Back from a builder of trailer and farm-machine frames. Their hand welders can't keep up with the long fillet seams, and other shops we supply say the same. They want a six-axis arc welding robot on its own pedestal, complete with wire feeder, MIG torch and a mast for the cables. Plan for 1,500 a year.

What they need:
- 10 kg at the tool flange, its centre up to 150 mm ahead of the flange and 100 mm off its axis.
- The wrist centre gets 1.65 m out from the robot's turning axis, at any height from 0.8 to 1.8 m above the floor, over a 160 degree arc in front.
- At least 150 degrees a second on the three main axes and 300 on the three wrist axes, also when they move together.
- The wire tip comes back within ±0.5 mm.
- Nothing drops when the power fails, and the robot still knows where it stands afterwards. With the drives off, one axis at a time can be freed by hand.
- IP54, among spatter and grinding dust.
- No more than 600 kg complete, and an 800 mm square on the floor.

What it must fit:
- Tool flange to ISO 9409-1-40-4-M6.
- Four M20 floor anchors on a 600 mm square.
- Their controller: a 370 V link, about 0.6 kW in normal use, and 24 V. It has a 40-pole power plug of size 16 B and an 8-pole M12 signal plug.
- The welding supply comes in along the floor from behind and must follow the arm without getting under the torch.

On our side: we are a machine-building shop. We can cut gear teeth, but we have no machine to grind or lap them.

The designer's answer:

**The far low corner**

I start with the hardest point to reach: 1.65 m out and 0.8 m up. I put the shoulder 150 mm ahead of the turning axis, so the wrist centre must get 1,500 mm in front of it. With the shoulder 1,445 mm above the floor, the straight distance is √(1,500² + 645²) = 1,633 mm. A 900 mm lower arm, and a forearm 795 mm long and raised 115 mm, give 900 + 803 = 1,703 mm. An 800 mm lower arm would stop at 1,603.

Standing the robot on the floor would put the shoulder at 445 mm. The top corner is then √(1,500² + 1,355²) = 2,021 mm away, so a 1,000 mm pedestal it is.

For the elbow I weigh a push rod from the shoulder against a motor at the joint. The rod takes a 3.8 kg motor off the elbow, only 34 N m at the shoulder, but limits how far the arm folds. The motor at the joint gives −245 to 65 degrees, and I take it.

**What each axis must hold**

The worst case for axis 2 is everything straight out. My estimated masses are 46 kg at 0.45 m, 41 kg at 1.05 m at most (elbow with feeder), 18 kg at 1.4 m, 3 kg at 1.73 m and the load's 10 kg at 1.93 m. That is 113 kg m, or 1,110 N m. A 12.5 N m motor through a 121:1 cycloidal reducer at 80 % gives 1,210 N m, so I draw no balancer yet. The peak is 2,904 N m. The lower arm is about a 170 × 110 mm box with 6 mm walls where its windows are, some 150 cm³ of section modulus, so the peak bends it at about 20 MPa.

Axis 1 carries no weight in its drive. The same motor stands beside a hollow reducer, 104/36 × 36.75 = 106:1, which leaves the middle free for wires. Its peak is 2,450 N m.

Axis 3 holds the elbow's 41 kg at about 0.15 m, 18 kg at 0.5 m, 3 kg at 0.83 m and 10 kg at 1.03 m: 274 N m. A 3.2 N m motor through 130:1 gives 331.

In the wrist the load's centre lies √(235² + 100²) = 255 mm from axis 5, which is 25 N m. Axis 4 gives 64 N m and axis 5 gives 35. Axis 6 sees 98 N × 0.1 m = 9.8 N m and gives 14, limited by its mitre teeth. Those teeth also pass this torque back to axis 5, which with the load out to the side holds 98 N × 0.235 m + 9.8 = 33 N m, and about 34 with the tilt housing's own weight.

Motors 5 and 6 could sit in the wrist. That would hang their 3.4 kg out at the end and take wires to the arc. I keep them in the elbow, with belts to a hollow shaft and a solid one inside it, so no wire enters the wrist. The price is coupling: motor 6 must also follow axes 4 and 5, and the controller has to correct for it.

**Play at the wire tip**

The wire tip stands about 0.6 m from axis 5, so the last gear stage of each wrist axis matters most. The usual way is to harden and then grind, which we can't do. Teeth hardened after cutting distort. So I make the last stages of steel hardened in the bar: 42CrMo4 for the axis 4 pair, 450 HB steel for the hypoid and mitre pairs. Teeth and ground seats are made true to each other, and no quench follows. The last stage of axis 4 has 0.05 mm of backlash at 70 mm radius, which is 0.4 mm from end to end at the tip; its first stage adds 0.15. Shims close the hypoids and mitres. The fast spur gears that we cut are case-hardened 16MnCr5 with 0.06 mm taken off each tooth; the last stage divides their play by 8, 20 or about 37.

**Castings, covers and stops**

Base, frame and lower arm are ductile iron, for stiffness and for the stop loads. The housings from the elbow out are A356 aluminium, because they hang on axis 2. Most are hollow with closed rooms, which sand cores can form and a steel die's pulls can't. Sand casting asks for about 2 degrees of draft and about 3 mm of stock on machined faces. The elbow cover is 3 mm PC-ABS; 1,500 a year justifies a mould for a shape that wraps four motors. Flat plates are laser-cut, and shafts and stop posts turned.

A fixed stop would take its own width out of axis 1's full turn. A 40 mm pin on the frame therefore pushes a stop arm that swings 14 degrees either way between two dampers. At peak torque the pin feels 2,450 / 0.18 = 13.6 kN. The elbow's stop post is a fuse of ductile S355, to be driven out and replaced after a run-in at speed.

**Wires that turn with the arm**

One harness serves motors 1 and 2, another motors 3 to 6. Both rise through axis 1, where they lie loose over 260 mm: 180 / 0.26 = 692 degrees a metre. Through axis 3 it is 155 / 0.22 = 705. I take 770 as the limit for a screened pair, which is close and needs a life test. Round axis 2 the conduit makes a 620 mm loop that winds like a clock spring. The lower arm's windows are open, so the wires behind them wear a glass-fibre sleeve.

The torch hose is slung from a bent rod over the forearm, and the supply pack from the mast. The mast stands behind the working side and ends 2,675 mm up.

**Pedestal and torch**

Four 100 × 100 × 5 mm legs with three rings of the same tube join a 20 mm floor plate to a 25 mm top plate. I size the anchors for the upright arm braked at axis 2's peak: 2,904 N m plus about 2.4 kN of inertia at 1.445 m, or 6.4 kN m. Over two anchors 600 mm away that is 5.3 kN each, before dead weight helps. Over a corner one anchor takes 6.4 / 0.85 = 7.5 kN; the buyer's floor must be checked for it. The torch sits on a bar behind a sprung breakaway mount, with two dowels at each joint from the adapter to the torch clamp, so that the tool point survives a refit.

**Bought parts, assembly and service**

I buy the motors with brake and resolver, the reducers with output bearings and seals, and the bearings, belts, feeder, mount, sensor and torch.

The wrist is built first, then the upper arm. Reducers 1 and 2 go into the frame and the frame onto the base; motors 1 and 2, lower arm and upper arm follow. Then come harnesses, oil, panel and covers, and the turn counters are set at notches across the joints. The base panel comes 150 mm out with its plugs in. Axes 1 to 4 and the wrist have their own oil rooms, with plugs.

**Against the brief**

- Load: to be tested. The rated torques suffice by calculation, but only just: axis 5 needs about 34 of 35 N m and axis 2 needs 1,110 of 1,210, on estimated masses and without the pull of the hoses. Both must be worked out again with these; if they fall short, belt 5 must be wider and axis 2 needs a balancer.
- Reach: met, 1,633 mm needed and 1,703 available; 1,853 mm from the turning axis at shoulder height.
- Arc: met, with its middle opposite the mast (axis 1 from −173 to −13 degrees). The mast does stand inside the reach on the other side, so the controller must keep arm and feeder off it.
- Speed: met, 180 degrees a second or more on the main axes and 385 or more on the wrist. At 300 on all three wrist axes motor 6 turns at 4,100 rpm. At their full speeds together it would need about 5,900 against its 5,000, so the controller must slow such moves.
- Wire tip ±0.5 mm: to be tested. There are no encoders on the outputs, so play and flex go uncorrected. Axis 4 alone takes about 0.6 mm of the 1 mm band, so the play of all six has to be added up before release.
- Power failure: to be tested with the full load on the brakes. Motor 2's must hold 1,110 / 121 = 9.2 N m, still to be specified. Every motor has one, those of axes 5 and 6 holding through their belts, and a battery keeps the turns counted. Six buttons each free one axis, on the controller's 24 V; the arm must be propped first.
- IP54: to be tested. The weak place is the sealant bead where the elbow cover meets the gear drum.
- Mass: about 490 kg, to be weighed; base and frame have room to grow heavier, but axis 2 leaves the arm little.
- Floor: met, 680 mm square of the 800. The mast overhangs it from 1 m up.
- Flange (four M6 on 40 mm), anchors (22 mm holes on 600 mm), 370 V, 24 V and both plugs: met.
- 0.6 kW: to be tested. Axis 2 lifting at 10 degrees a second takes 1,110 × 0.17 / 0.8 = 240 W. At 150 it takes 3.6 kW, so I must work out the mean over a weld cycle and ask what peak the link gives.
- Supply pack following the arm: to be tested on the first cell, once its slack over the arc is worked out.

design.py (build123d, millimetres) builds the pieces and their assembly, and ends with product, the parts list, where each made piece names the folder of its shop programs. Its other words: bodies: what moves as one, the first standing still; joins: how the copies of a body hold; joints: a tree, each at 0 in the pose drawn; couples: gears, screws, belts and cables; followers: pushed along until they touch; cables: drawn only; order: each copy with the way it comes from, and how far; show: about six seconds of the product at work; stands: false if it is held, hung or bolted down; mounted: what a wall, door or bench holds; pushed: stays until it is moved on; yearly: how many are made in a year; spec: the ratings, loads, sizes and flows of such a product; drives: what moves each axis; tools: tool points with their payload; harnesses: wires and cables with their ends, holds and runs, cut to length. Part 1 of 5:

FILE: design.py
"""Six-axis arc welding robot on its pedestal, with wire feeder, torch and cable mast."""
import math
from bisect import bisect
from collections import namedtuple
from functools import cache
from itertools import accumulate

from build123d import *


# ---------------------------------------------------------------- axes
STAND_H = 1000
SHOULDER_X, SHOULDER_Z = 150, 445
ARM_L, ELBOW_RISE, FOREARM_L, FLANGE_L = 900, 115, 795, 85
POSE = (-81, -15, 37, 0, 48, 0)
RANGES = ((-180, 180), (-90, 150), (-245, 65), (-200, 200), (-115, 115), (-400, 400))
SPEEDS = (180, 180, 185, 385, 400, 460)

# Each link has its own frame: x forward, y to the robot's left, z up when all axes stand at zero.
FLOOR = Location()
FOOT = Pos(0, 0, STAND_H) * Rot(0, 0, -90)
TURRET = FOOT * Rot(0, 0, POSE[0])
ARM = TURRET * Pos(SHOULDER_X, 0, SHOULDER_Z) * Rot(0, POSE[1], 0)
ELBOW = ARM * Pos(0, 0, ARM_L) * Rot(0, POSE[2], 0)
TUBE = ELBOW * Pos(0, 0, ELBOW_RISE) * Rot(POSE[3], 0, 0)
WRIST = TUBE * Pos(FOREARM_L, 0, 0)
TILT = WRIST * Rot(0, POSE[4], 0)
TOOL = TILT * Rot(POSE[5], 0, 0)

DRAFT, STOCK, EDGE, TIGHT, PLAY = 2, 3, 0.5, 0.03, 0.04  # casting draft, machining stock, lead-in, press fit, slip fit
LARGE_TIGHT, MILLED_PLAY = 0.05, 0.12  # press fit from 40 mm; what a register that centres no gear gets beside the slip fit
SHIM_T = 0.5  # nominal; each shim is chosen at assembly, to set a preload or a backlash
FOAM_T, GASKET_T = 3, 2  # a foam gasket as cut, and the spacers that it is squeezed down to
PITCH = {3: 0.5, 4: 0.7, 5: 0.8, 6: 1, 8: 1.25, 10: 1.5, 12: 1.75, 16: 2}
CLEAR = {3: 3.4, 4: 4.5, 5: 5.5, 6: 6.6, 8: 9, 10: 11, 12: 13.5, 16: 17.5}
DRILL_POINT, JIG_DRILL_POINT = 140, 118
CENTRE = [(0, 0)]
ON_FLOOR = (Align.CENTER, Align.CENTER, Align.MIN)
PLANES = {"X": Plane.YZ, "Y": Plane.XZ, "Z": Plane.XY}

# ---------------------------------------------------------------- kinds of feature
# way: the side that a feature opens to; level: where its face lies on that axis; points: the two other coordinates.
Bore = namedtuple("Bore", "way level points d depth cored stock fit", defaults=(0, 0, False))
Pad = namedtuple("Pad", "way level points size stock", defaults=(STOCK,))
Drilled = namedtuple("Drilled", "way level points d depth reamed tip", defaults=(False, DRILL_POINT))
Tapped = namedtuple("Tapped", "way level points d depth pitch", defaults=(0,))
LeadIn = namedtuple("LeadIn", "way level points d")  # the cone that eases an O-ring into its bore
Keyseat = namedtuple("Keyseat", "way level points width length depth turn", defaults=(90,))
Profile = namedtuple("Profile", "outside inside grooves", defaults=((), ()))
# What is taken off each tooth: of gears that are hardened after cutting, of those that are cut hard, and of the coarser mitre gears.
BACKLASH, FINE_BACKLASH, BEVEL_BACKLASH = 0.06, 0.025, 0.04
Gear = namedtuple("Gear", "module teeth start end shift backlash", defaults=(0, BACKLASH))
Damper = namedtuple("Damper", "d post height seat")  # a polyurethane sleeve on a steel post, which is pressed so deep into its casting
PAD_CORNER, MARK_W, MARK_DEPTH = 10, 3, 1.5
LEAD_L, LEAD_ANGLE = 2, 30
SLOT_PLAY = 2  # by which a dowel's slot is longer than wide


def unit(way):
    return Vector(*((way[-1] == axis) * (-1 if way[0] == "-" else 1) for axis in "XYZ"))


def point(axis, level, at=(0, 0)):
    k = "XYZ".index(axis[-1])
    return Vector(*at[:k], level, *at[k:])


def spot(way, level, at=(0, 0), turn=0):
    """A place on a face, with z out of it."""
    return Plane(point(way, level, at), PLANES[way[1]].x_dir, unit(way)).location * Rot(0, 0, turn)


def spots(feature, lift=0):
    return [spot(feature.way, feature.level, at) * Pos(0, 0, lift) for at in feature.points]


def level_plane(axis, level):
    return Plane(point(axis, level), PLANES[axis].x_dir, PLANES[axis].z_dir)


def polar(radius, angle, about=(0, 0)):
    return about[0] + radius * math.cos(math.radians(angle)), about[1] + radius * math.sin(math.radians(angle))


def circle_of(count, d, first=0, about=(0, 0)):
    return [polar(d / 2, first + 360 * k / count, about) for k in range(count)]


def grid(us, vs):
    return [(u, v) for u in us for v in vs]


def rect(u0, u1, v0, v1, r):
    return [(u0, v0, r), (u1, v0, r), (u1, v1, r), (u0, v1, r)]


def flipped(corners):
    return [(c[0], -c[1], *c[2:]) for c in corners[::-1]]


def both_sides(corners):
    return corners + flipped(corners)


def outline(corners, inset=0):
    """A polygon of (u, v, corner radius), moved inward by inset."""
    if sum(a[0] * b[1] - a[1] * b[0] for a, b in zip(corners, corners[1:] + corners[:1])) < 0:
        corners = corners[::-1]
    moved = []
    for a, b, c in zip(corners[-1:] + corners, corners, corners[1:] + corners[:1]):
        come, go = (Vector(*b[:2]) - Vector(*a[:2])).normalized(), (Vector(*c[:2]) - Vector(*b[:2])).normalized()
        inward = Vector(0, 0, 1).cross(come + go) / (1 + come.dot(go))
        moved.append((Vector(*b[:2]) + inward * inset, b[2] and max(b[2] - inset * math.copysign(1, come.cross(go).Z), 1)))
    with BuildSketch() as sketch:
        Polygon(*[(p.X, p.Y) for p, _ in moved], align=None)
        for p, radius in moved:
            if radius:
                fillet(sketch.vertices().sort_by_distance(p)[0], radius)
    return sketch.face()


def block(axis, corners, start, end, round_off=0, draft=DRAFT, inset=0):
    """An outline drawn from start to end along an axis, with draft and a rounded far edge."""
    lean = abs(end - start) * math.tan(math.radians(draft))
    with BuildPart() as part:
        loft([level_plane(axis, start) * outline(corners, inset), level_plane(axis, end) * outline(corners, inset + lean)], ruled=True)
        if round_off:
            fillet(part.faces().sort_by(Axis((0, 0, 0), point(axis, end - start)))[-1].edges(), round_off)
    return part.solid()


def slab(axis, corners, low, high, round_off=0, parting=0):
    """An outline drafted both ways from the parting."""
    with BuildPart() as part:
        add([block(axis, corners, parting, end, round_off) for end in (low, high)])
    return part.solid()


def boss(axis, at, d, start, end, round_off=0, draft=DRAFT):
    height = abs(end - start)
    with BuildPart() as part:
        with BuildSketch(Plane.XZ):
            add(outline([(0, 0, 0), (d / 2, 0, 0), (d / 2 - height * math.tan(math.radians(draft)), height, round_off), (0, height, 0)]))
        revolve()
    return spot("+-"[end < start] + axis, start, at) * part.solid()


def rod(axis, at, d, start, end):
    return boss(axis, at, d, start, end, draft=0)


def revolved(outside, inside=()):
    """A solid about z from lines of (diameter, z)."""
    inside = inside or [(0, outside[0][1]), (0, outside[-1][1])]
    with BuildPart() as part:
        with BuildSketch(Plane.XZ):
            Polygon(*[(d / 2, z) for d, z in dict.fromkeys([*outside, *inside[::-1]])], align=None)
        revolve()
    return part.solid()


def steps(start, *lands, edge=EDGE, way=1):
    """The line of a stepped shaft from lands of (diameter, end), with a lead-in on each outer corner."""
    line, free = [], -way * math.inf
    for before, (d, end), after in zip([free] + [n[0] for n in lands], lands, [n[0] for n in lands[1:]] + [free]):
        a, b = (min(edge, way * (d - other) / 4, (end - start) / 2) if d and way * (d - other) > 0.1 else 0 for other in (before, after))
        line += [(d - 2 * way * a, start), (d, start + a), (d, end - b), (d - 2 * way * b, end)]
        start = end
    return list(dict.fromkeys(line))


def bores(start, *lands, edge=EDGE):
    return steps(start, *lands, edge=edge, way=-1)


def turned(profile):
    with BuildPart() as part:
        add(revolved(profile.outside, profile.inside))
        for root, rim, start, end in profile.grooves:
            add(revolved([(rim + 1, start), (rim + 1, end)], [(root, start), (root, end)]), mode=Mode.SUBTRACT)
    return part.solid()


def drill_tip(d, angle=DRILL_POINT):
    return d / 2 / math.tan(math.radians(angle / 2))


def pilot(hole):
    """Diameter and full depth of the drill that starts a hole."""
    if isinstance(hole, Tapped):
        pitch = hole.pitch or PITCH[hole.d]
        return round(hole.d - pitch + 0.01, 1), hole.depth + 2.5 * pitch
    return (hole.d - 0.2, hole.depth + (1 if hole.tip == DRILL_POINT else 0.5)) if hole.reamed else (hole.d, hole.depth)


def cutter(feature):
    """What one feature takes away, with its face at z = 0: a hole below it, stock above it."""
    if isinstance(feature, Bore):
        mouth = feature.d + 2 * EDGE * feature.fit
        lead = [(feature.d, -EDGE), (mouth, 0)] if feature.fit else []
        return revolved([(feature.d, -feature.depth), *lead, (mouth, feature.stock)])
    if isinstance(feature, LeadIn):
        return revolved([(feature.d, -LEAD_L), (feature.d + 2 * LEAD_L * math.tan(math.radians(LEAD_ANGLE)), 0)])
    if isinstance(feature, (Drilled, Tapped)):
        d, depth = pilot(feature)
        return revolved([(0, -depth - drill_tip(d, getattr(feature, "tip", DRILL_POINT))), (d, -depth), (d, -feature.depth), (feature.d, -feature.depth), (feature.d, 0)])
    with BuildPart() as part:
        with BuildSketch():
            if isinstance(feature, Pad):
                RectangleRounded(*feature.size, PAD_CORNER)
            else:
                SlotOverall(feature.length, feature.width, rotation=feature.turn)
        extrude(amount=feature.stock if isinstance(feature, Pad) else -feature.depth)
    return part.solid()


def machine(features):
    """Cuts faces, seats and holes out of the part that is being built."""
    for kinds in ((Pad, Bore), (LeadIn, Drilled, Tapped, Keyseat)):
        if tools := [place * tool for feature in features if isinstance(feature, kinds) for tool in [cutter(feature)] for place in spots(feature)]:
            add(tools, mode=Mode.SUBTRACT)


def passing(tapped, level, thickness, way=None):
    """The clearance holes for the screws of some tapped holes."""
    return Drilled(way or tapped.way, level, tapped.points, CLEAR[tapped.d], thickness + 1)


def hole_and_slot(holes, slot_depth):
    """What slips over two dowels: a reamed hole, and a slot that points at it and takes up the error of their pitch."""
    hole, slot = spots(holes)
    line = (slot.inverse() * hole).position
    return [holes._replace(points=holes.points[:1]),
            Keyseat(holes.way, holes.level, holes.points[1:], holes.d, holes.d + SLOT_PLAY, slot_depth, math.degrees(math.atan2(line.Y, line.X)))]


def blend(part, solid, radius):
    """Adds a solid to the part that is being built, with a fillet where the two meet."""
    before = part.part
    add(solid)
    fillet(new_edges(before, solid, combined=part.part), radius)


# ---------------------------------------------------------------- flowing bodies
def section(x, y0, y1, z0, z1, n, slope):
    """The outline across X at x. n: 2 an ellipse, 3 full, 6 nearly square. Both halves lean in from the middle by slope."""
    y, half, mid, edges = (y0 + y1) / 2, (y1 - y0) / 2, (z0 + z1) / 2, []
    for high in (z1 - mid, z0 - mid):
        lean = min(slope * abs(high), 0.6 * half)
        turns = [k * math.pi / 400 for k in range(401)]
        rise = [abs(math.sin(t)) ** (2 / n) if 0 < k < 400 else 0 for k, t in enumerate(turns)]
        fine = [(x, y + (half - lean * r) * math.copysign(abs(math.cos(t)) ** (2 / n), math.cos(t)), mid + high * r) for t, r in zip(turns, rise)]
        run = [0, *accumulate(map(math.dist, fine, fine[1:]))]
        marks = [(bisect(run, s := run[-1] * k / 12) - 1, s) for k in range(1, 12)]
        between = [Vector(fine[i]) + (Vector(fine[i + 1]) - Vector(fine[i])) * ((s - run[i]) / (run[i + 1] - run[i])) for i, s in marks]
        ways = [Vector(0, -lean, way * high).normalized() * (run[-1] / 12) for way in (1, -1)]
        edges.append(Edge.make_spline([Vector(fine[0]), *between, Vector(fine[-1])], ways, parameters=list(range(13)), scale=False))
    return Wire(edges)


def barrel(row, depth):
    """Rows that close an end as a drum about Z."""
    x, y0, y1, z0, z1, n = row
    shares = (0.12, 0.2, 0.3, 0.4, 0.5, 0.6, 0.7, 0.8, 0.87, 0.93, 0.97, 0.99, 1)
    return [(x + depth * (1 - math.sqrt(1 - f * f)), y0 * f, y1 * f, *(z * (1 - (1 - f) ** 4 * 1.3) for z in (z0, z1)), n) for f in shares]


def even(rows):
    """Rows at even steps, on curves through the given ones that never overshoot them."""
    gaps = [math.hypot(b[0] - a[0], max(abs(v - u) for u, v in zip(a[1:5], b[1:5]))) for a, b in zip(rows, rows[1:])]
    rates = [[(v - u) / h for u, v in zip(a, b)] for a, b, h in zip(rows, rows[1:], gaps)]
    slopes = [rates[0], *([2 * p * q / (p + q) if p * q > 0 else 0 for p, q in zip(a, b)] for a, b in zip(rates, rates[1:])), rates[-1]]
    out, count = [], min(max(round(sum(gaps) / 12), 14), 40)
    for i in range(count):
        s, k = i * sum(gaps) / (count - 1), 0
        while k < len(gaps) - 1 and s > gaps[k]:
            s, k = s - gaps[k], k + 1
        t, h = s / gaps[k], gaps[k]
        out.append([(1 + 2 * t) * (1 - t) ** 2 * a + t * (1 - t) ** 2 * h * p + t * t * (3 - 2 * t) * b + t * t * (t - 1) * h * q
                    for a, b, p, q in zip(rows[k], rows[k + 1], slopes[k], slopes[k + 1])])
    return out


def body(rows, wall=0, drums=False, draft=1.5, at=Plane.XY):
    """A smooth solid along X through rows of (x, half width, half height, fullness); with wall, the room inside it."""
    rows = [(x, wall - w, w - wall, wall - h, h - wall, n) for x, w, h, n in rows]
    if drums:
        first, last = rows[0], rows[-1]
        rows = barrel((first[0] - first[2], *first[1:]), first[2]) + rows[1:-1] + barrel((last[0] + last[2], *last[1:]), -last[2])[::-1]
    return Solid.make_loft([at * section(*row, math.tan(math.radians(draft))) for row in even(rows)])


Motor = namedtuple("Motor", "side length flange pilot groove pcd screw shaft reach key")
MAIN_MOTOR = Motor(134, 290, 14, 84, 79.5, 165, 8, 24, 55, 8)  # axes 1 and 2
ELBOW_MOTOR = Motor(90, 148, 10, 79, 74.5, 104, 6, 16, 39, 5)
ROLL_MOTOR = Motor(60, 140, 8, 46, 41, 70, 5, 15, 39, 0)
WRIST_MOTOR = Motor(60, 140, 8, 46, 0, 70, 5, 11, 46, 4)
PILOT_L, RING_Z, CORD, GROOVE_W = 10, 5.5, 3, 4

# z = 0 is the face of the case's flange that seats on the housing; the output face lies at z = -drop.
Reducer = namedtuple("Reducer", "d flange spigot back nose drop output case_pcd case_screw output_pcd output_screw output_count ratio")
REDUCER_1 = Reducer(250, 25, 199, 20, 17, 50, 170, 233, 10, 142, 12, 9, 36.75)
REDUCER_2 = Reducer(221, 22, 182, 20, 23, 55, 160, 202, 10, 122, 12, 9, 121)
REDUCER_3 = Reducer(182, 18, 150, 14, 13, 38, 126, 166, 8, 100, 8, 8, 36.57)
CASE_SCREWS, RECESS = 12, 3
Sleeve = namedtuple("Sleeve", "tube seat journal flange pcd screw face shoulder end")
SLEEVE_1 = Sleeve(60, 86, 80, 122, 106, 6, 69, 98, 108)
SLEEVE_3 = Sleeve(40, 54, 50, 82, 69, 5, 32, 53, 60)

# bore, outside, width
BEARINGS = {"61816": (80, 100, 10), "61810": (50, 65, 7), "71914": (70, 100, 16), "61905": (25, 42, 9), "7001": (12, 28, 8),
            "71804": (20, 32, 7), "71807": (35, 47, 7), "71808": (40, 52, 7), "71806": (30, 42, 7), "7002": (15, 32, 9)}
SEALS = {"turret": (60, 80, 8), "elbow": (40, 52, 7), "tube": (80, 100, 10), "shaft": (25, 40, 7), "needle": (12, 16, 3),
         "forearm": (28, 35, 4), "wrist": (40, 47, 4), "cross": (15, 21, 3), "spindle": (35, 42, 4)}
SHIMS = {"Tube": (70, 90), "Layshaft": (12, 18), "Pinion": (20, 28), "Cross": (15, 21), "Hub": (12, 18)}  # DIN 988
KEYS = {4: (2.5, 1.8, 4), 5: (3, 2.3, 5), 8: (4, 3.3, 7)}  # DIN 6885 by width: depth in shaft, depth in hub, height
KEY_W, KEY_L = 4, 8
PLUG_D, PLUG_PITCH, PLUG_SEAT = 10, 1, 22  # DIN 908 M10x1
CLIP_SCREW, CLIP_LEGS = 5, 1.6
Clip = namedtuple("Clip", "d reach rise")  # a little under the bundle or conduit, so that it grips
SMALL_CLIP, LARGE_CLIP, SLEEVE_CLIP, SADDLE_CLIP, CONDUIT_CLIP = Clip(10, 15, 10), Clip(12, 15, 10), Clip(13, 15, 10), Clip(19, 20, 14), Clip(23, 20, 14)


def motor_holes(motor, way, level, at):
    return Tapped(way, level, circle_of(4, motor.pcd, 45, at), motor.screw, 2 * motor.screw)


def case_points(reducer, at=(0, 0)):
    return circle_of(CASE_SCREWS, reducer.case_pcd, 180 / CASE_SCREWS, at)


def output_points(reducer, at=(0, 0)):
    return circle_of(reducer.output_count, reducer.output_pcd, 0, at)


def plug_port(way, level, points, depth, stock=STOCK):
    return [Bore(way, level, points, PLUG_SEAT, 0, 0, stock), Tapped(way, level, points, PLUG_D, depth, PLUG_PITCH)]


def zero_mark(way, level, at, length, turn=90, depth=MARK_DEPTH):
    """One of the two notches across a joint that stand in line at its zero, where the turn counter is set"""
    return Keyseat(way, level, [at], MARK_W, length, depth, turn)


def post_seats(way, level, points, sizes):
    return Bore(way, level, points, sizes.post, sizes.seat, fit=True)


# ---------------------------------------------------------------- base
BASE_D, BASE_H, BASE_WALL, BASE_CEILING, BASE_SEAT = 280, 130, 13, 112, 135
BASE_HUB_D, BASE_HOLE, BASE_RELIEF_D, BASE_SPOT_D = 190, 60, 90, 166
FOOT_FRONT, FOOT_REAR, FOOT_HALF, FOOT_H = 245, -403, 242, 28
FOOT_BOLTS = [(215, 0), (-125, 210), (-125, -210)]
FRONT_LUG = rect(100, FOOT_FRONT, -60, 60, 20)
REAR_LUGS = both_sides([(-85, FOOT_HALF, 25), (-165, FOOT_HALF, 25), (-215, 100, 20)])
WING = [(-50, 72, 22), (168, 72, 22), (150, 150, 40), (60, 203, 30), (-50, 203, 24)]
WING_ROWS = [(-STOCK, 0), (95, 3), (126, 17)]  # height, inset
LIFTING_HOLES = [Bore("+Z", WING_ROWS[2][0], both_sides([(112, 114)]), 36, 4), Bore("+Z", WING_ROWS[2][0], both_sides([(66, 160)]), 22, 4),
                 Tapped("+Z", WING_ROWS[2][0] - 4, both_sides([(112, 114)]), 12, 18)]
BOX_H, BOX_HALF = 140, 165
TERMINAL_BOX = both_sides([(-30, BOX_HALF, 25), (FOOT_REAR - 9, BOX_HALF, 16)])
BASE_OPENING = rect(-137, 137, 22, 116, 6)  # 5 mm clear of the boards
PANEL_HOLES = Tapped("-X", FOOT_REAR, grid((-132, -44, 44, 132), (13, 124)), 6, 15)
BASE_CLIP_X, BASE_CLIP_Y, BASE_CLIP_Z, POST_D = -242, 15, 56, 34
BASE_CLIP_HOLES = Tapped("-Z", BASE_CLIP_Z, both_sides([(BASE_CLIP_X, BASE_CLIP_Y + LARGE_CLIP.reach)]), CLIP_SCREW, 11)
# The earth screw faces the panel's opening, through which it is reached on the installed robot.
EARTH_HOLE, EARTH_LUG, EARTH_LUG_L = Tapped("-X", -335, [(120, 42)], CLIP_SCREW, 11), rect(108, BOX_HALF, 30, 54, 8), 18
# The harnesses are sealed in a bulkhead next to their clips, and twist freely from there up. A weep hole drains the drum.
BULKHEAD_X, BUSHING_AT, BUSHING_D, WEEP_AT = (-178, -168), (0, BASE_CLIP_Z - LARGE_CLIP.rise), 56, (-130, 0)
# The stop pin swings the stop arm against either damper, which it meets 2 degrees past the end of the range.
STOP_PIVOT, STOP_LEVEL, STOP_PAD = (-350, 0), 143, both_sides([(-198, 108, 30), (-262, 108, 30), (-374, 24, 18)])
STOP_ARM_W, STOP_ARM_L, STOP_ARM_T, STOP_SWING, STOP_LEVER = 30, 168, 20, 14, 130
PIVOT_D, PIVOT_L, PIVOT_SCREW, PIVOT_THREAD = 16, 30, 12, 18  # ISO 7379
STOP_ARM_PLAY = 1  # under the screw's head: the arm swings freely though its plate is rolled thick
PIVOT_SEAT = Bore("+Z", STOP_LEVEL, [STOP_PIVOT], PIVOT_D, PIVOT_L - STOP_ARM_T - STOP_ARM_PLAY, fit=True)
STOP_PIVOT_HOLE = Tapped("+Z", STOP_LEVEL - PIVOT_SEAT.depth, [STOP_PIVOT], PIVOT_SCREW, PIVOT_THREAD + 3)
DAMPER_1 = Damper(56, 36, 22, 36)
DAMPER_1_SEATS = post_seats("+Z", STOP_LEVEL, both_sides([polar((STOP_ARM_W + DAMPER_1.d) / 2, STOP_SWING + 90, polar(STOP_LEVER, STOP_SWING, STOP_PIVOT))]), DAMPER_1)
BASE_MARK_X = -142
# The sump of reducer 1 drains through its output flange and two drillings in the base.
SUMP_AT, SUMP_D, SUMP_Z, SUMP_FACE = (55, -23), 6, 121, 127
SUMP_PLUG = Tapped("+X", SUMP_FACE, [(SUMP_AT[1], SUMP_Z)], PLUG_D, 11, PLUG_PITCH)
GUIDE_D, GUIDE_DEPTH, GUIDE_SEAT = 25, 8, 4
BASE_FLOOR, BASE_CAP, LARGE_CAP, SMALL_CAP = (3, 11), (180, 12), (120, 12), (68, 8)
BASE_CAP_SEATS = [Bore("-Z", BASE_FLOOR[0], [at], d, BASE_FLOOR[1] - BASE_FLOOR[0] + 2, d - 2 * STOCK, fit=True) for at, (d, _) in (((0, 0), BASE_CAP), ((BASE_CLIP_X, 0), LARGE_CAP))]
SOLE = Pad("-Z", 0, [((FOOT_FRONT + FOOT_REAR) / 2, 0)], (690, 510))
BASE_CUTS = [*BASE_CAP_SEATS, Bore("-Z", BASE_CEILING + 2, CENTRE, BASE_SPOT_D, 0, BASE_RELIEF_D, 2),
             Bore("-Z", BASE_CLIP_Z, BASE_CLIP_HOLES.points, POST_D + 4, 0, 0, STOCK), BASE_CLIP_HOLES,
             Drilled("-Z", 0, FOOT_BOLTS, CLEAR[16], FOOT_H + STOCK), Bore("-Z", 0, FOOT_BOLTS[1:], GUIDE_D, GUIDE_DEPTH, fit=True),
             Bore("+Z", BASE_SEAT + RECESS, CENTRE, BASE_HUB_D + 20, 0, BASE_RELIEF_D, STOCK),
             Bore("+Z", BASE_SEAT + RECESS, CENTRE, REDUCER_1.output + MILLED_PLAY, RECESS, BASE_RELIEF_D, fit=True),
             Drilled("+Z", BASE_SEAT, output_points(REDUCER_1), CLEAR[REDUCER_1.output_screw], BASE_SEAT - BASE_CEILING),
             Bore("+Z", FOOT_H, FOOT_BOLTS, 38, 0, 0, STOCK), *LIFTING_HOLES,
             Pad("+Z", STOP_LEVEL, [(-252, 0)], (260, 230)), PIVOT_SEAT, STOP_PIVOT_HOLE, DAMPER_1_SEATS, zero_mark("+Z", STOP_LEVEL, (BASE_MARK_X, 0), 28, 0),
             Pad("+Z", BASE_CEILING, [(SUMP_FACE + 12, SUMP_AT[1])], (24, 44), 20), SUMP_PLUG,
             Drilled("+X", SUMP_FACE, SUMP_PLUG.points, SUMP_D, SUMP_FACE - SUMP_AT[0] + 4, tip=JIG_DRILL_POINT),
             Drilled("+Z", BASE_SEAT, [SUMP_AT], SUMP_D - 1, BASE_SEAT - SUMP_Z, tip=JIG_DRILL_POINT), Drilled("-Z", BASE_FLOOR[0], [WEEP_AT], 8, BASE_FLOOR[1]),
             Pad("-X", FOOT_REAR, [(0, BOX_H / 2)], (2 * BOX_HALF + 20, 170)), PANEL_HOLES, Bore("-X", EARTH_HOLE.level, EARTH_HOLE.points, 30, 0, 0, 2), EARTH_HOLE]


def wing(corners, wall=0):
    rows = [(z - (wall if z > 0 else bool(wall)), inset + wall) for z, inset in WING_ROWS]
    with BuildPart() as part:
        loft([Plane.XY.offset(z) * outline(corners, inset) for z, inset in rows], ruled=True)
        if not wall:
            fillet(part.faces().sort_by(Axis.Z)[-1].edges(), 4)
    return part.solid()


@cache
def base_skin():
    with BuildPart() as box:
        add(block("Z", TERMINAL_BOX, -STOCK, BOX_H, 9))
        blend(box, block("Z", REAR_LUGS, -STOCK, FOOT_H + 2, 4), 10)
        split(bisect_by=level_plane("X", FOOT_REAR - STOCK))
    with BuildPart() as part:
        add(boss("Z", (0, 0), BASE_D, -STOCK, BASE_H, 10))
        blend(part, block("Z", FRONT_LUG, -STOCK, FOOT_H + 2, 4), 8)
        add([box.part, wing(WING), wing(flipped(WING))])
        add(boss("Z", (0, 0), BASE_HUB_D, BASE_CEILING, BASE_SEAT + RECESS + STOCK))
        add([block("Z", pad, BASE_H, STOP_LEVEL + 2) for pad in (STOP_PAD, rect(BASE_MARK_X - 11, BASE_MARK_X + 11, -11, 11, 4))])
    return part.solid()


@cache
def base_room():
    with BuildPart() as part:
        add(boss("Z", (0, 0), BASE_D - 2 * BASE_WALL, -STOCK - 1, BASE_CEILING, 8))
        add(rod("Z", (0, 0), BASE_HOLE, 0, BOX_H + 2))
        add([boss("Z", (0, 0), BASE_RELIEF_D, start, end, 3) for start, end in ((BOX_H + 2, BASE_SEAT - 5), (BASE_CEILING - 1, BASE_CEILING + 6))])
        add([wing(corners, BASE_WALL - 1) for corners in (WING, flipped(WING))])
        add(block("Z", TERMINAL_BOX, -STOCK - 1, BASE_CEILING - 2, inset=BASE_WALL + 5))
        add(block("Z", rect(FOOT_REAR + 20, BULKHEAD_X[1], 14 - BOX_HALF, BOX_HALF - 14, 16), -STOCK - 1, BOX_H - BASE_WALL, 6))
        add(block("X", BASE_OPENING, FOOT_REAR - 10, FOOT_REAR + 40, draft=0))
        add([boss("Z", at, POST_D, BOX_H, BASE_CLIP_Z - 2, 2) for at in BASE_CLIP_HOLES.points], mode=Mode.SUBTRACT)
        add(block("X", EARTH_LUG, EARTH_HOLE.level - 2, EARTH_HOLE.level + EARTH_LUG_L, 3), mode=Mode.SUBTRACT)
        add([boss("Z", at, DAMPER_1.post + 28, BOX_H, STOP_LEVEL - DAMPER_1.seat - 8, 5) for at in DAMPER_1_SEATS.points], mode=Mode.SUBTRACT)
        add(boss("Z", STOP_PIVOT, 36, BOX_H, 100, 5), mode=Mode.SUBTRACT)
        add(block("X", rect(-BOX_HALF, BOX_HALF, BASE_FLOOR[0], BOX_H, 0), *BULKHEAD_X, draft=0), mode=Mode.SUBTRACT)
        add(rod("X", BUSHING_AT, BUSHING_D, *BULKHEAD_X))
        add([boss("Z", at, 26, BOX_H, 90, 5) for at in LIFTING_HOLES[0].points], mode=Mode.SUBTRACT)
        add(block("Z", rect(FOOT_REAR, FOOT_FRONT, -FOOT_HALF, FOOT_HALF, 0), *BASE_FLOOR, draft=0), mode=Mode.SUBTRACT)
        add([rod("Z", seat.points[0], seat.cored, 0, BASE_FLOOR[1] + 1) for seat in BASE_CAP_SEATS])
    return part.part


def make_base():
    with BuildPart() as part:
        add(base_skin())
        add(base_room(), mode=Mode.SUBTRACT)
        machine([SOLE])
        machine(BASE_CUTS)
    return part.part


# ---------------------------------------------------------------- frame: the gear unit of axes 1 and 2
SHOULDER = (SHOULDER_X, SHOULDER_Z)
SEAT_1 = BASE_SEAT + REDUCER_1.drop
TURRET_R, SKIRT_Z, TURRET_TOP = 140, 168, 310
MOUTH_D, MOUTH_Z, NICHE_R, NICHE_H = 74, SEAT_1 + SLEEVE_1.end + 1 + SEALS["turret"][2], 41, 14  # seat of the grommet, and room to fit it
TURRET_LINE = [(0, SKIRT_Z - STOCK, 0), (TURRET_R, SKIRT_Z - STOCK, 0), (TURRET_R, 216, 30), (132, 236, 30), (130, 294, 20), (54, 298, 4), (48, TURRET_TOP, 4), (0, TURRET_TOP, 0)]
CHAMBER_1 = [(0, SKIRT_Z - 5, 0), (108, SKIRT_Z - 5, 0), (108, 216, 4), (119, 228, 6), (119, 284, 10), (62, 286, 3), (58, 281, 2), (32, 281, 0),
             (32, TURRET_TOP, 0), (NICHE_R, TURRET_TOP, 0), (NICHE_R, TURRET_TOP + NICHE_H, 3), (0, TURRET_TOP + NICHE_H, 0)]
WHEEL_1, PINION_1 = Gear(2, 104, 0, 20), Gear(2, 36, 0, 24)
MOTOR_1_AT, MOTOR_1_Z = (-WHEEL_1.module * (WHEEL_1.teeth + PINION_1.teeth) / 2, 0), 305
POD = [(-211, 248, 9), (-150, 232, 9), (-70, 232, 9), (-70, MOTOR_1_Z + 5, 8), (-211, MOTOR_1_Z + 5, 8)]
POD_HALF, POD_FLOOR = 70, 248
OUTPUT_Y = -100  # both gear outputs carry the lower arm in this plane
SEAT_2, MOTOR_2_Y, DRUM_RIM, DRUM_D, DRUM_WELL_D = OUTPUT_Y + REDUCER_2.drop, 10, 58, 278, 246
NECK = [(30, 262, 12), (135, 205, 20), (236, 258, 50), (286, 420, 20), (14, 420, 12)]
NECK_HALF = 44
NECK_POCKET = [(176, 284, 4), (228, 284, 8), (236, 318, 6), (176, 299, 4)]
EYE, EYE_WINDOW, EYE_HALF = rect(-20, 90, 440, 566, 26), rect(-6, 24, 502, 550, 13), 10
WEB = [(-62, 352, 8), (60, 352, 8), (40, 458, 8), (-36, 452, 20), (-64, 392, 20)]
STOP_LUGS_2, STOP_LUG_Y = [rect(-45, 50, 344, 369, 6), rect(90, 162, 252, 296, 6)], -74
SADDLE, SADDLE_Y, SADDLE_Z = rect(-62, 60, 280, 366, 16), (52, 86), 362
ROUND_PAD, ROUND_PAD_D, SMALL_PAD, SMALL_PAD_D = (38, 336), 58, (82, 316), 30
MOTOR_1_HOLES = motor_holes(MAIN_MOTOR, "+Z", MOTOR_1_Z, MOTOR_1_AT)._replace(depth=13)  # they stop short of the oil room
MOTOR_2_HOLES = motor_holes(MAIN_MOTOR, "+Y", MOTOR_2_Y, SHOULDER)
CASE_1_HOLES = Tapped("-Z", SEAT_1, case_points(REDUCER_1), REDUCER_1.case_screw, 18)
CASE_2_HOLES = Tapped("-Y", SEAT_2, case_points(REDUCER_2, SHOULDER), REDUCER_2.case_screw, 21)
# The stop pin bears the drive's peak torque at 190 MPa. A run-in at full speed bends it, and it is replaced.
STOP_PIN_SEAT = Bore("-Z", 226, [(180, 0)], 40, 48, fit=True)
STOP_PIN_HOLE = Tapped("-Z", STOP_PIN_SEAT.level + STOP_PIN_SEAT.depth, STOP_PIN_SEAT.points, 12, 24)
SADDLE_CLIP_AT = (-28, 69)
SADDLE_HOLE = Tapped("+Z", SADDLE_Z, [(SADDLE_CLIP_AT[0] + SADDLE_CLIP.reach, SADDLE_CLIP_AT[1])], CLIP_SCREW, 11)
GUARD_PAD = rect(-30, 30, -119, -94, 8)
GUARD_HOLES = Tapped("+Z", 308, grid((CONDUIT_CLIP.reach, -CONDUIT_CLIP.reach), [-106]), CLIP_SCREW, 12)
WELL_PLUGS = plug_port("+Y", MOTOR_2_Y + 6, [polar(83, angle, SHOULDER) for angle in (88, 10, 270)], 26)  # axis 2: filler, level and drain
# Axis 1 is filled until oil runs out at the plug under the motor, just over the teeth of pinion and centre wheel.
TURRET_PLUGS = [plug_port("+Y", POD_HALF + 1, [(MOTOR_1_AT[0], 282)], 30, 6), plug_port("+Y", 134, [(-12, 250)], 19, 6), plug_port("+Y", TURRET_R, [(12, 194)], 35, 6)]
DRUM_MARK_R, DRUM_WALL = 130, 17
RIM_HOLE = Tapped("+Y", DRUM_RIM, [polar(DRUM_MARK_R - 1, 120, SHOULDER)], 6, 12)
BEAD_AT, BEAD_D, BEAD_SPAN = (126, 250), 20, (98, 152)  # the rib round the turret, from its upper plug to the motor pod
SKIRT_POCKET, SKIRT_POCKET_Y = rect(-68, -46, 208, 222, 3), 118
# Each reducer's pilot is H7, and is finished in one holding with the seat that carries its input.
FRAME_CUTS = [Bore("-Z", SKIRT_Z, CENTRE, 2 * TURRET_R + 4, 0, 216, STOCK),
              PILOT_1 := Bore("-Z", SKIRT_Z, CENTRE, REDUCER_1.d, SEAT_1 - SKIRT_Z, 216, fit=True), CASE_1_HOLES,
              Bore("-Z", SEAT_1 + SLEEVE_1.shoulder, CENTRE, 124, 0, 64, 2),
              INPUT_SEAT_1 := Bore("-Z", SEAT_1 + SLEEVE_1.shoulder, CENTRE, *BEARINGS["61816"][1:], 64, fit=True),
              Bore("-Z", SEAT_1 + SLEEVE_1.end, CENTRE, 92, 1, 64),
              Bore("-Z", SEAT_1 + SLEEVE_1.end + 1, CENTRE, *SEALS["turret"][1:], 64, fit=True), Bore("-Z", MOUTH_Z, CENTRE, MOUTH_D, TURRET_TOP + 1 - MOUTH_Z, 64),
              Bore("-Z", STOP_PIN_SEAT.level, STOP_PIN_SEAT.points, 62, 0, 0, 18), STOP_PIN_SEAT, STOP_PIN_HOLE,
              zero_mark("-Z", SKIRT_Z, (7 - TURRET_R, 0), 22, 0), zero_mark("-Y", SEAT_2 - STOCK, polar(DRUM_MARK_R, 90, SHOULDER), 22, depth=STOCK),
              Pad("+Z", MOTOR_1_Z, [MOTOR_1_AT], (142, 152), 6),
              Bore("+Z", MOTOR_1_Z, [MOTOR_1_AT], MAIN_MOTOR.pilot, 14, 78, fit=True), LeadIn("+Z", MOTOR_1_Z, [MOTOR_1_AT], MAIN_MOTOR.pilot), MOTOR_1_HOLES,
              Pad("+Z", SADDLE_Z, [(SADDLE_CLIP_AT[0] + 4, SADDLE_CLIP_AT[1])], (46, 56), 5), SADDLE_HOLE, Pad("+Z", GUARD_HOLES.level, [(0, -108)], (68, 36)), GUARD_HOLES,
              Bore("-Y", SEAT_2, [SHOULDER], REDUCER_2.d + 9, 0, 176, STOCK),
              PILOT_2 := Bore("-Y", SEAT_2, [SHOULDER], REDUCER_2.spigot, REDUCER_2.back + 1, 176, fit=True), CASE_2_HOLES,
              INPUT_SEAT_2 := Bore("-Y", MOTOR_2_Y - DRUM_WALL, [SHOULDER], MAIN_MOTOR.pilot, DRUM_WALL + STOCK, 78, fit=True),
              Pad("+Y", MOTOR_2_Y, [SHOULDER], (138, 138), 9), Tapped("+Y", DRUM_RIM + 4, [SMALL_PAD], 10, 16), RIM_HOLE,
              LeadIn("+Y", MOTOR_2_Y, [SHOULDER], MAIN_MOTOR.pilot), MOTOR_2_HOLES, *WELL_PLUGS, *(cut for port in TURRET_PLUGS for cut in port)]


def spun(line):
    with BuildPart() as part:
        with BuildSketch(Plane.XZ):
            add(outline(line))
        revolve()
    return part.solid()


def turret_bead():
    with BuildPart() as part:
        with BuildSketch(Plane.XZ.rotated((0, 0, BEAD_SPAN[0]))):
            with Locations(BEAD_AT):
                Circle(BEAD_D / 2)
        revolve(revolution_arc=BEAD_SPAN[1] - BEAD_SPAN[0])
    return part.solid()


@cache
def frame_skin():
    with BuildPart() as part:
        add(slab("Y", NECK, -NECK_HALF + 6, NECK_HALF, 10))
        blend(part, spun(TURRET_LINE), 5)
        blend(part, boss("Y", SHOULDER, DRUM_D, 0, DRUM_RIM, 7) + boss("Y", SHOULDER, DRUM_D, 0, SEAT_2 - STOCK, 8), 6)
        add(slab("Y", POD, -POD_HALF, POD_HALF, 5))
        blend(part, slab("Y", EYE, -EYE_HALF, EYE_HALF, 5), 8)
        add([block("Y", EYE_WINDOW, side * 2 * EYE_HALF, 0) for side in (1, -1)], mode=Mode.SUBTRACT)
        add(block("Y", NECK_POCKET, -NECK_HALF, -23, 3), mode=Mode.SUBTRACT)
        add(block("Y", WEB, -26, -42, 4))
        add([block("Y", lug, -31, STOP_LUG_Y, 3) for lug in STOP_LUGS_2])
        add(block("Y", SADDLE, *SADDLE_Y, 6))
        add(boss("Y", ROUND_PAD, ROUND_PAD_D, NECK_HALF - 8, SADDLE_Y[1] + 10, 3))
        add(boss("Z", STOP_PIN_SEAT.points[0], 60, 262, STOP_PIN_SEAT.level - 2))
        blend(part, block("Z", GUARD_PAD, 276, GUARD_HOLES.level + 2), 4)
        add([boss("Y", seat.points[0], 30, seat.level - 10, seat.level + STOCK, 2) for seat, _ in TURRET_PLUGS])
        add(turret_bead())
        add(block("Y", SKIRT_POCKET, TURRET_R, SKIRT_POCKET_Y), mode=Mode.SUBTRACT)
        add(boss("Y", SMALL_PAD, SMALL_PAD_D, NECK_HALF - 8, DRUM_RIM + 4, 3))
        add(boss("Y", SHOULDER, DRUM_WELL_D, DRUM_RIM + 1, MOTOR_2_Y + 2, 8), mode=Mode.SUBTRACT)
        add([boss("Y", at, 28, MOTOR_2_Y, WELL_PLUGS[0].level + 2, 2) for at in WELL_PLUGS[0].points])
    return part.solid()


@cache
def frame_room():
    with BuildPart() as part:
        add(spun(CHAMBER_1))
        add(boss("Z", MOTOR_1_AT, MAIN_MOTOR.pilot + 2, MOTOR_1_Z - 13, POD_FLOOR, 3, draft=0))
        add(rod("Z", MOTOR_1_AT, MAIN_MOTOR.pilot - 2 * STOCK, POD_FLOOR + 10, MOTOR_1_Z + 7))
        add(boss("Y", SHOULDER, REDUCER_2.spigot - 2 * STOCK, SEAT_2 - 5, MOTOR_2_Y - DRUM_WALL, 3, draft=0))
        add(rod("Y", SHOULDER, MAIN_MOTOR.pilot - 2 * STOCK, SEAT_2, MOTOR_2_Y + 4))
    return part.part


def make_frame():
    with BuildPart() as part:
        add(frame_skin())
        add(frame_room(), mode=Mode.SUBTRACT)
        machine(FRAME_CUTS)
    return part.part


# ---------------------------------------------------------------- lower arm
ARM_FACE, ARM_HALF, ARM_WALL = -110, 55, 6
ARM_MID, ARM_BACK = ARM_FACE - ARM_HALF, ARM_FACE - 2 * ARM_HALF
ARM_PLANE = Plane((0, ARM_MID, 0), (0, 0, 1), (0, 1, 0))
ARM_ROWS = [(0, 118, ARM_HALF, 5), (60, 110, ARM_HALF, 5), (130, 97, ARM_HALF, 5), (210, 91, ARM_HALF, 5), (480, 85, ARM_HALF, 5),
            (760, 77, ARM_HALF, 5), (830, 80, ARM_HALF, 5), (ARM_L, 88, ARM_HALF, 5)]
HUBS = [(0, 0), (0, ARM_L)]
HUB_D, HUB_FLOOR, HUB_OPENING, HUB_RIM_D, HUB_HOLE, HUB_RELIEF_D = (184, 146), -124, (150, 120), (184, 142), 56, 80
WINDOW_Z, WINDOW_W, WINDOW_H, WINDOW_R = (460, 628), 58, 80, 20
SMALL_CAP_AT, SMALL_CAP_RIM_D, SMALL_CAP_SHOULDER = (0, 290), 86, 4
DAMPER_2 = Damper(44, 30, 26, 40)
DAMPER_2_X, DAMPER_2_Z = 50, 165
DAMPER_2_SEATS = post_seats("+Y", -82, grid((-DAMPER_2_X, DAMPER_2_X), [DAMPER_2_Z]), DAMPER_2)
# Inside the arm the wall is doubled from the hub to past both posts, and a rib ties their bosses to each other and to the side walls.
DOUBLER_Z, DOUBLER_HALF, ARM_RIB_T, ARM_RIB_H = (50, 205), 100, 12, 30
ARM_MARK_LUGS = [(HUB_D[0] / 2 - 8, DRUM_MARK_R + 8), (ARM_L - HUB_D[1] / 2 + 8, ARM_L - 92)]  # root and tip
ARM_CLIP_HOLES = Tapped("+Y", ARM_BACK + 20, grid([LARGE_CLIP.reach - 4], WINDOW_Z), CLIP_SCREW, 11)
HUB_COVER_HOLES = Tapped("-Y", ARM_BACK - 2, circle_of(6, 167, 30), 5, 11)
ARM_DRAIN = Drilled("-Z", -ARM_ROWS[0][1], [(0, ARM_MID)], 8, 2 * ARM_WALL)  # lets out what comes in at the windows
CHAFE_Z, CHAFE_SIZE = 272, (30, 62, 10)
CHAFE_HOLES = Tapped("+X", 91, grid([ARM_MID], (CHAFE_Z - 18, CHAFE_Z + 18)), 5, 13)
ARM_CUTS = [cut for hub, reducer, d, opening, rim in zip(HUBS, (REDUCER_2, REDUCER_3), HUB_D, HUB_OPENING, HUB_RIM_D) for cut in (
    Bore("+Y", OUTPUT_Y + RECESS, [hub], d + 4, 0, HUB_RELIEF_D, STOCK),
    Bore("+Y", OUTPUT_Y + RECESS, [hub], reducer.output + MILLED_PLAY, RECESS, HUB_RELIEF_D, fit=True),
    Drilled("+Y", OUTPUT_Y, output_points(reducer, hub), CLEAR[reducer.output_screw], OUTPUT_Y - HUB_FLOOR + STOCK),
    Bore("-Y", HUB_COVER_HOLES.level, [hub], rim + 4, 0, opening - 6, STOCK), Bore("-Y", HUB_COVER_HOLES.level, [hub], opening, 22, opening - 6, fit=True),
    Bore("-Y", HUB_FLOOR, [hub], opening - 3, 0, HUB_RELIEF_D, 2))]
ARM_CUTS += [cut for root, tip in ARM_MARK_LUGS for cut in (Pad("+Y", OUTPUT_Y + RECESS, [(0, (root + tip) / 2)], (28, abs(tip - root) + 12)),
                                                            zero_mark("+Y", OUTPUT_Y + RECESS, (0, tip), 28))]
ARM_CUTS += [Bore("+Y", DAMPER_2_SEATS.level, DAMPER_2_SEATS.points, 60, 0, 0, STOCK), DAMPER_2_SEATS,
             Pad("+Y", ARM_CLIP_HOLES.level, grid([0], WINDOW_Z), (50, 32)), ARM_CLIP_HOLES, HUB_COVER_HOLES,
             Bore("-Y", HUB_COVER_HOLES.level, [SMALL_CAP_AT], 92, 0, 62, STOCK), Bore("-Y", HUB_COVER_HOLES.level, [SMALL_CAP_AT], *SMALL_CAP, 62, fit=True),
             Pad("+X", CHAFE_HOLES.level, [(ARM_MID, CHAFE_Z)], (44, 78)), CHAFE_HOLES, ARM_DRAIN]


def arm_windows():
    return [rect(-WINDOW_W / 2, WINDOW_W / 2, z - WINDOW_H / 2, z + WINDOW_H / 2, WINDOW_R) for z in WINDOW_Z]


@cache
def arm_skin():
    with BuildPart() as part:
        add(body(ARM_ROWS, drums=True, at=ARM_PLANE))
        for hub, d in zip(HUBS, HUB_D):
            blend(part, boss("Y", hub, d, ARM_FACE - 18, OUTPUT_Y + RECESS + STOCK), 4)
        add([boss("Y", at, 56, ARM_FACE - 24, DAMPER_2_SEATS.level + 2) for at in DAMPER_2_SEATS.points])
        add([block("Y", rect(-7, 7, *sorted(lug), 3), ARM_FACE - 4, OUTPUT_Y + RECESS + 2) for lug in ARM_MARK_LUGS])
        add([boss("Y", hub, d, ARM_BACK + 18, HUB_COVER_HOLES.level - STOCK) for hub, d in zip(HUBS + [SMALL_CAP_AT], HUB_RIM_D + (SMALL_CAP_RIM_D,))])
        add(slab("Y", rect(78, CHAFE_HOLES.level + 2, CHAFE_Z - 33, CHAFE_Z + 33, 2), ARM_MID - 16, ARM_MID + 16, parting=ARM_MID + 1))
    return part.solid()


@cache
def arm_room():
    with BuildPart() as part:
        add(body(ARM_ROWS, ARM_WALL, drums=True, at=ARM_PLANE))
        add([boss("Y", hub, d - 14, ARM_FACE, HUB_FLOOR - 2, 3) for hub, d in zip(HUBS, HUB_D)], mode=Mode.SUBTRACT)
        add([boss("Y", hub, d + 2, ARM_BACK, ARM_BACK + 14, 3) for hub, d in zip(HUBS, HUB_RIM_D)], mode=Mode.SUBTRACT)
        add([boss("Y", at, 50, ARM_FACE, DAMPER_2_SEATS.level - DAMPER_2.seat - ARM_WALL, 5) for at in DAMPER_2_SEATS.points], mode=Mode.SUBTRACT)
        add(block("Y", rect(-DOUBLER_HALF, DOUBLER_HALF, *DOUBLER_Z, 0), ARM_FACE, ARM_FACE - 2 * ARM_WALL, 3), mode=Mode.SUBTRACT)
        add(block("Y", rect(-DOUBLER_HALF, DOUBLER_HALF, DAMPER_2_Z - ARM_RIB_T / 2, DAMPER_2_Z + ARM_RIB_T / 2, 0), ARM_FACE, ARM_FACE - ARM_RIB_H, 3), mode=Mode.SUBTRACT)
        add(boss("Y", SMALL_CAP_AT, SMALL_CAP_RIM_D, ARM_BACK + ARM_WALL / 2, ARM_BACK + ARM_WALL + SMALL_CAP_SHOULDER, 3), mode=Mode.SUBTRACT)
        add([block("Y", rect(-20, 22, z - 12, z + 12, 8), ARM_BACK, ARM_CLIP_HOLES.level + 2) for z in WINDOW_Z], mode=Mode.SUBTRACT)
        add([rod("Y", hub, d - 6, ARM_MID - 10, ARM_BACK - 7) for hub, d in zip(HUBS + [SMALL_CAP_AT], HUB_OPENING + SMALL_CAP[:1])])
        add([rod("Y", hub, HUB_HOLE, ARM_MID + 10, OUTPUT_Y) for hub in HUBS])
        add([boss("Y", hub, HUB_RELIEF_D, start, end, 3) for hub in HUBS for start, end in ((OUTPUT_Y + 8, OUTPUT_Y - 6), (HUB_FLOOR - 4, HUB_FLOOR + 7))])
        add([block("Y", window, ARM_MID + 10, ARM_FACE + 2, draft=0) for window in arm_windows()])
    return part.part


def make_lower_arm():
    with BuildPart() as part:
        add(arm_skin())
        add(arm_room(), mode=Mode.SUBTRACT)
        machine(ARM_CUTS)
    return part.part


# ---------------------------------------------------------------- arm housing and gear case
ROLL = (0, ELBOW_RISE)
CASE_HALF, CASE_TOP, CASE_WALL = 100, 248, 9
CASE = [(CASE_HALF, CASE_TOP, 42), (-CASE_HALF, CASE_TOP, 42), (-CASE_HALF, 20, 40), (-62, -32, 25), (62, -32, 25), (CASE_HALF, 20, 40)]
SEAM_X, OIL_WALL_X, SPLIT_X, CASE_FRONT, NOSE_END, NOSE_D = 35, 105, 120, 174, 283, 178
BULGE_Y, BULGE_TOP, BULGE_BOTTOM, NOOK_Y, NOOK_Z = 186, 76, -86, 10, 97
RIM = [(CASE_HALF - 1, CASE_TOP - 1, 41), (1 - CASE_HALF, CASE_TOP - 1, 41), (1 - CASE_HALF, NOOK_Z, 18), (NOOK_Y, NOOK_Z, 4),
       (NOOK_Y, BULGE_BOTTOM, 18), (BULGE_Y, BULGE_BOTTOM, 22), (BULGE_Y, BULGE_TOP - 4, 22), (CASE_HALF - 1, BULGE_TOP + 16, 8)]

CHEEK_ROWS = [(SEAM_X, [(NOOK_Y, BULGE_BOTTOM, 18), (BULGE_Y, BULGE_BOTTOM, 22), (BULGE_Y, BULGE_TOP - 4, 22), (NOOK_Y, BULGE_TOP + 34, 12)]),
              (SEAM_X + 6, [(NOOK_Y, BULGE_BOTTOM, 18), (BULGE_Y, BULGE_BOTTOM, 22), (BULGE_Y, BULGE_TOP - 4, 22), (NOOK_Y, BULGE_TOP + 34, 12)]),
              (SEAM_X + 46, [(NOOK_Y, -70, 18), (94, -70, 22), (94, BULGE_TOP + 8, 22), (NOOK_Y, BULGE_TOP + 25, 12)])]
EAR_D = 22
COVER_HOLES = Tapped("-X", SEAM_X, [(107, 140), (82, 248), (-82, 248), (62, -94), (140, -94)], 6, 13)
WHEEL_3, PINION_3 = Gear(1.5, 78, 0, 14), Gear(1.5, 22, 0, 16)
MOTOR_3_ANGLE, MOTOR_3_Y = 165, 8
MOTOR_3_AT = polar(WHEEL_3.module * (WHEEL_3.teeth + PINION_3.teeth) / 2, MOTOR_3_ANGLE)
SEAT_3, RING_3_D, RING_3_Y, GEAR_DRUM_D = OUTPUT_Y + REDUCER_3.drop, 188, -36, 146
POD_3 = rect(-124, SEAM_X + 5, -33, 74, 14)
MOTOR_3_HOLES = motor_holes(ELBOW_MOTOR, "+Y", MOTOR_3_Y, MOTOR_3_AT)
DRUM_PLUGS = plug_port("+Y", MOTOR_3_Y - 2, both_sides([(-8, 52)]), 21)
RING_MARK_Z = -RING_3_D / 2 - 6
# A web in the motor room takes the torque of axis 3 from the reducer's ring straight into the oil wall; it passes under the belts.
RING_WEB = rect(-58, -46, -32, 102, 3)
CASE_3_HOLES = Tapped("-Y", SEAT_3, case_points(REDUCER_3), REDUCER_3.case_screw, 19)
# Axis 4 has two spur stages. Their centres are fixed: each casting's seats and dowel holes are bored in one set-up.
MOTOR_4_PINION, WHEEL_4A = Gear(1, 12, 26, 39, 0.35, FINE_BACKLASH), Gear(1, 84, 0, 10, -0.35)
PINION_4, WHEEL_4 = Gear(1.25, 14, 25, 44, 0.3, FINE_BACKLASH), Gear(1.25, 112, 0, 16, -0.3, FINE_BACKLASH)
MOTOR_4_RISE, MOTOR_4_X = 92, 95
STAGE_4A, STAGE_4B = (a.module * (a.teeth + b.teeth) / 2 for a, b in ((MOTOR_4_PINION, WHEEL_4A), (PINION_4, WHEEL_4)))
LAYSHAFT_ANGLE = math.degrees(math.asin((STAGE_4B ** 2 + MOTOR_4_RISE ** 2 - STAGE_4A ** 2) / (2 * STAGE_4B * MOTOR_4_RISE)))
LAYSHAFT_AT, MOTOR_4_AT = polar(STAGE_4B, LAYSHAFT_ANGLE, ROLL), (0, ELBOW_RISE + MOTOR_4_RISE)
MOTOR_4_HOLES = motor_holes(ROLL_MOTOR, "-X", MOTOR_4_X, MOTOR_4_AT)
WRIST_MOTOR_X, PLATE_T = 55, 6
PLATE_POSTS = grid((49, 76), [ELBOW_RISE + 69])
POST_HOLES = Tapped("-X", WRIST_MOTOR_X + PLATE_T, [(side * y, z) for side in (1, -1) for y, z in PLATE_POSTS], 6, 15)
ELBOW_CLIP_Y = 110  # far out on axis 3, to leave the wires a long stretch to twist in
ELBOW_CLIP_HOLE = Tapped("-X", 18, [(ELBOW_CLIP_Y, -LARGE_CLIP.reach)], CLIP_SCREW, 11)
CASE_HOLES = Tapped("+X", SPLIT_X, [(side * y, z) for side in (1, -1) for y, z in ((91, 72), (90, 208), (15, -23), (44, 239))] + [(72, -3)], 6, 14)
BRACKET_Z = 197
BRACKET_HOLES = [Tapped(way, level, grid((50, 100), [BRACKET_Z]), 6, 13) for way, level in (("+Y", CASE_HALF + 1), ("-Y", -CASE_HALF - 1))]
HOUSING_CUTS = [Pad("+X", SPLIT_X, [(0, 114)], (212, 304)), CASE_HOLES,
                Bore("+X", SPLIT_X, [ROLL], *SEALS["shaft"][1:], 30, fit=True),
                Bore("+X", SPLIT_X, [LAYSHAFT_AT], *BEARINGS["7001"][1:], fit=True), Bore("+X", SPLIT_X - 8, [LAYSHAFT_AT], 23, 1),
                Bore("+X", SPLIT_X, [MOTOR_4_AT], ROLL_MOTOR.pilot, SPLIT_X - MOTOR_4_X + STOCK, 40, fit=True),
                CASE_DOWELS := Drilled("+X", SPLIT_X, [(-88, 180), (44, -19)], 6, 8, True),
                Pad("-X", MOTOR_4_X, [MOTOR_4_AT], (70, 63), 2), LeadIn("-X", MOTOR_4_X, [MOTOR_4_AT], ROLL_MOTOR.pilot), MOTOR_4_HOLES,
                Bore("-X", POST_HOLES.level, POST_HOLES.points, 24, 0, 0, 2), POST_HOLES, COVER_HOLES,
                Pad("-X", ELBOW_CLIP_HOLE.level, [(ELBOW_CLIP_Y, -8)], (32, 48)), ELBOW_CLIP_HOLE,
                Bore("-Y", SEAT_3, CENTRE, RING_3_D + 2, 0, 144, STOCK), Bore("-Y", SEAT_3, CENTRE, REDUCER_3.spigot, REDUCER_3.back + 1, 144, fit=True), CASE_3_HOLES,
                Bore("-Y", SEAT_3 + SLEEVE_3.shoulder, CENTRE, 86, 0, 44, 2),
                Bore("-Y", SEAT_3 + SLEEVE_3.shoulder, CENTRE, *BEARINGS["61810"][1:], 44, fit=True), Bore("-Y", SEAT_3 + SLEEVE_3.end, CENTRE, 60, 1, 44),
                Bore("-Y", SEAT_3 + SLEEVE_3.end + 1, CENTRE, *SEALS["elbow"][1:], 44, fit=True),
                Pad("+Y", MOTOR_3_Y, [MOTOR_3_AT], (98, 98)), Bore("+Y", MOTOR_3_Y, [MOTOR_3_AT], ELBOW_MOTOR.pilot, PILOT_L + 1, 44, fit=True), MOTOR_3_HOLES, *DRUM_PLUGS,
                LeadIn("+Y", MOTOR_3_Y, [MOTOR_3_AT], ELBOW_MOTOR.pilot), zero_mark("-Y", SEAT_3 - STOCK, (0, RING_MARK_Z), 14)]
HOUSING_CUTS += [cut for holes in BRACKET_HOLES for cut in (Pad(holes.way, holes.level, [(73, BRACKET_Z)], (96, 30), 4), holes)]


def cheek(wall=0):
    rows = [(x + shift, corners) for (x, corners), shift in zip(CHEEK_ROWS, (-2, -5, -7) if wall else (0, 0, 0))]
    with BuildPart() as part:
        loft([level_plane("X", x) * outline(corners, wall) for x, corners in rows], ruled=True)
    return part.solid()


def drum_3():
    return [rod("Y", (0, 0), RING_3_D, SEAT_3 - STOCK, RING_3_Y), boss("Y", (0, 0), GEAR_DRUM_D, RING_3_Y, MOTOR_3_Y + 1, 5),
            block("Y", POD_3, -12, MOTOR_3_Y + 1, draft=0), boss("Y", MOTOR_3_AT, 64, -11, RING_3_Y - 8, 5)]


@cache
def housing_skin():
    with BuildPart() as part:
        add(block("X", CASE, SEAM_X, SPLIT_X + STOCK, draft=1, inset=-0.7))
        add(rod("Y", (0, 0), RING_3_D + 6, SEAT_3 - STOCK, -CASE_HALF - 2), mode=Mode.SUBTRACT)
        add([cheek(), *drum_3(), Pos(point("Y", 0, MOTOR_3_AT)) * block("Y", rect(-47, 47, -47, 47, 10), MOTOR_3_Y, MOTOR_3_Y + 2, draft=0)])
        add(block("Y", rect(-7, 7, RING_MARK_Z - 3, RING_MARK_Z + 12, 3), RING_3_Y - 6, SEAT_3 - STOCK))
        add([boss("X", at, EAR_D, SEAM_X, SEAM_X + 22, 6) for at in COVER_HOLES.points])
        add(block("X", rect(-CASE_HALF - 4.5, CASE_HALF + 4.5, BRACKET_Z - 12, BRACKET_Z + 12, 4), SEAM_X, 112, draft=1))
    return part.solid()


@cache
def housing_room():
    with BuildPart() as part:
        add(block("X", CASE, SEAM_X + 8, OIL_WALL_X, 4, draft=0, inset=CASE_WALL))
        add(block("X", RIM, SEAM_X - 2, SEAM_X + 9, draft=0, inset=CASE_WALL - 1) & block("X", CASE, SEAM_X - 3, OIL_WALL_X, draft=0, inset=CASE_WALL))
        add(cheek(CASE_WALL))
        add([*drum_3(), rod("Y", (0, 0), RING_3_D + 20, SEAT_3 + 8, -CASE_HALF)], mode=Mode.SUBTRACT)
        add(block("X", RING_WEB, OIL_WALL_X + 1, SEAM_X + 4), mode=Mode.SUBTRACT)
        add(block("X", rect(-33, 33, MOTOR_4_AT[1] - 32, CASE_TOP, 6), SPLIT_X, MOTOR_4_X - 2, draft=0), mode=Mode.SUBTRACT)
        add([boss("X", at, 22, SPLIT_X, POST_HOLES.level - 2) for at in POST_HOLES.points], mode=Mode.SUBTRACT)
        add([boss("X", at, 17, SPLIT_X, OIL_WALL_X - 8, 4) for at in CASE_HOLES.points], mode=Mode.SUBTRACT)
        add([rod("X", ROLL, 30, OIL_WALL_X - 2, SPLIT_X + 5), rod("X", MOTOR_4_AT, 40, MOTOR_4_X - 4, SPLIT_X + 5)])
        add([rod("Y", (0, 0), 144, SEAT_3 - 5, SEAT_3 + REDUCER_3.back + 2), boss("Y", (0, 0), 126, SEAT_3, SEAT_3 + SLEEVE_3.shoulder - 2, 3, draft=0),
             rod("Y", (0, 0), 44, SEAT_3, MOTOR_3_Y + 3), rod("Y", MOTOR_3_AT, 44, RING_3_Y + 1, MOTOR_3_Y + 3)])
    return part.part


@cache
def housing_casting():
    with BuildPart() as part:
        add(housing_skin())
        add(housing_room(), mode=Mode.SUBTRACT)
        post = block("X", rect(ELBOW_CLIP_Y - 10, ELBOW_CLIP_Y + 10, -22, 10, 6), CHEEK_ROWS[2][0], ELBOW_CLIP_HOLE.level - 2, draft=0.5)  # of the cable clip
        add([post & cheek(CASE_WALL / 2), post.split(level_plane("X", SEAM_X + 10), Keep.BOTTOM)])
    return part.solid()
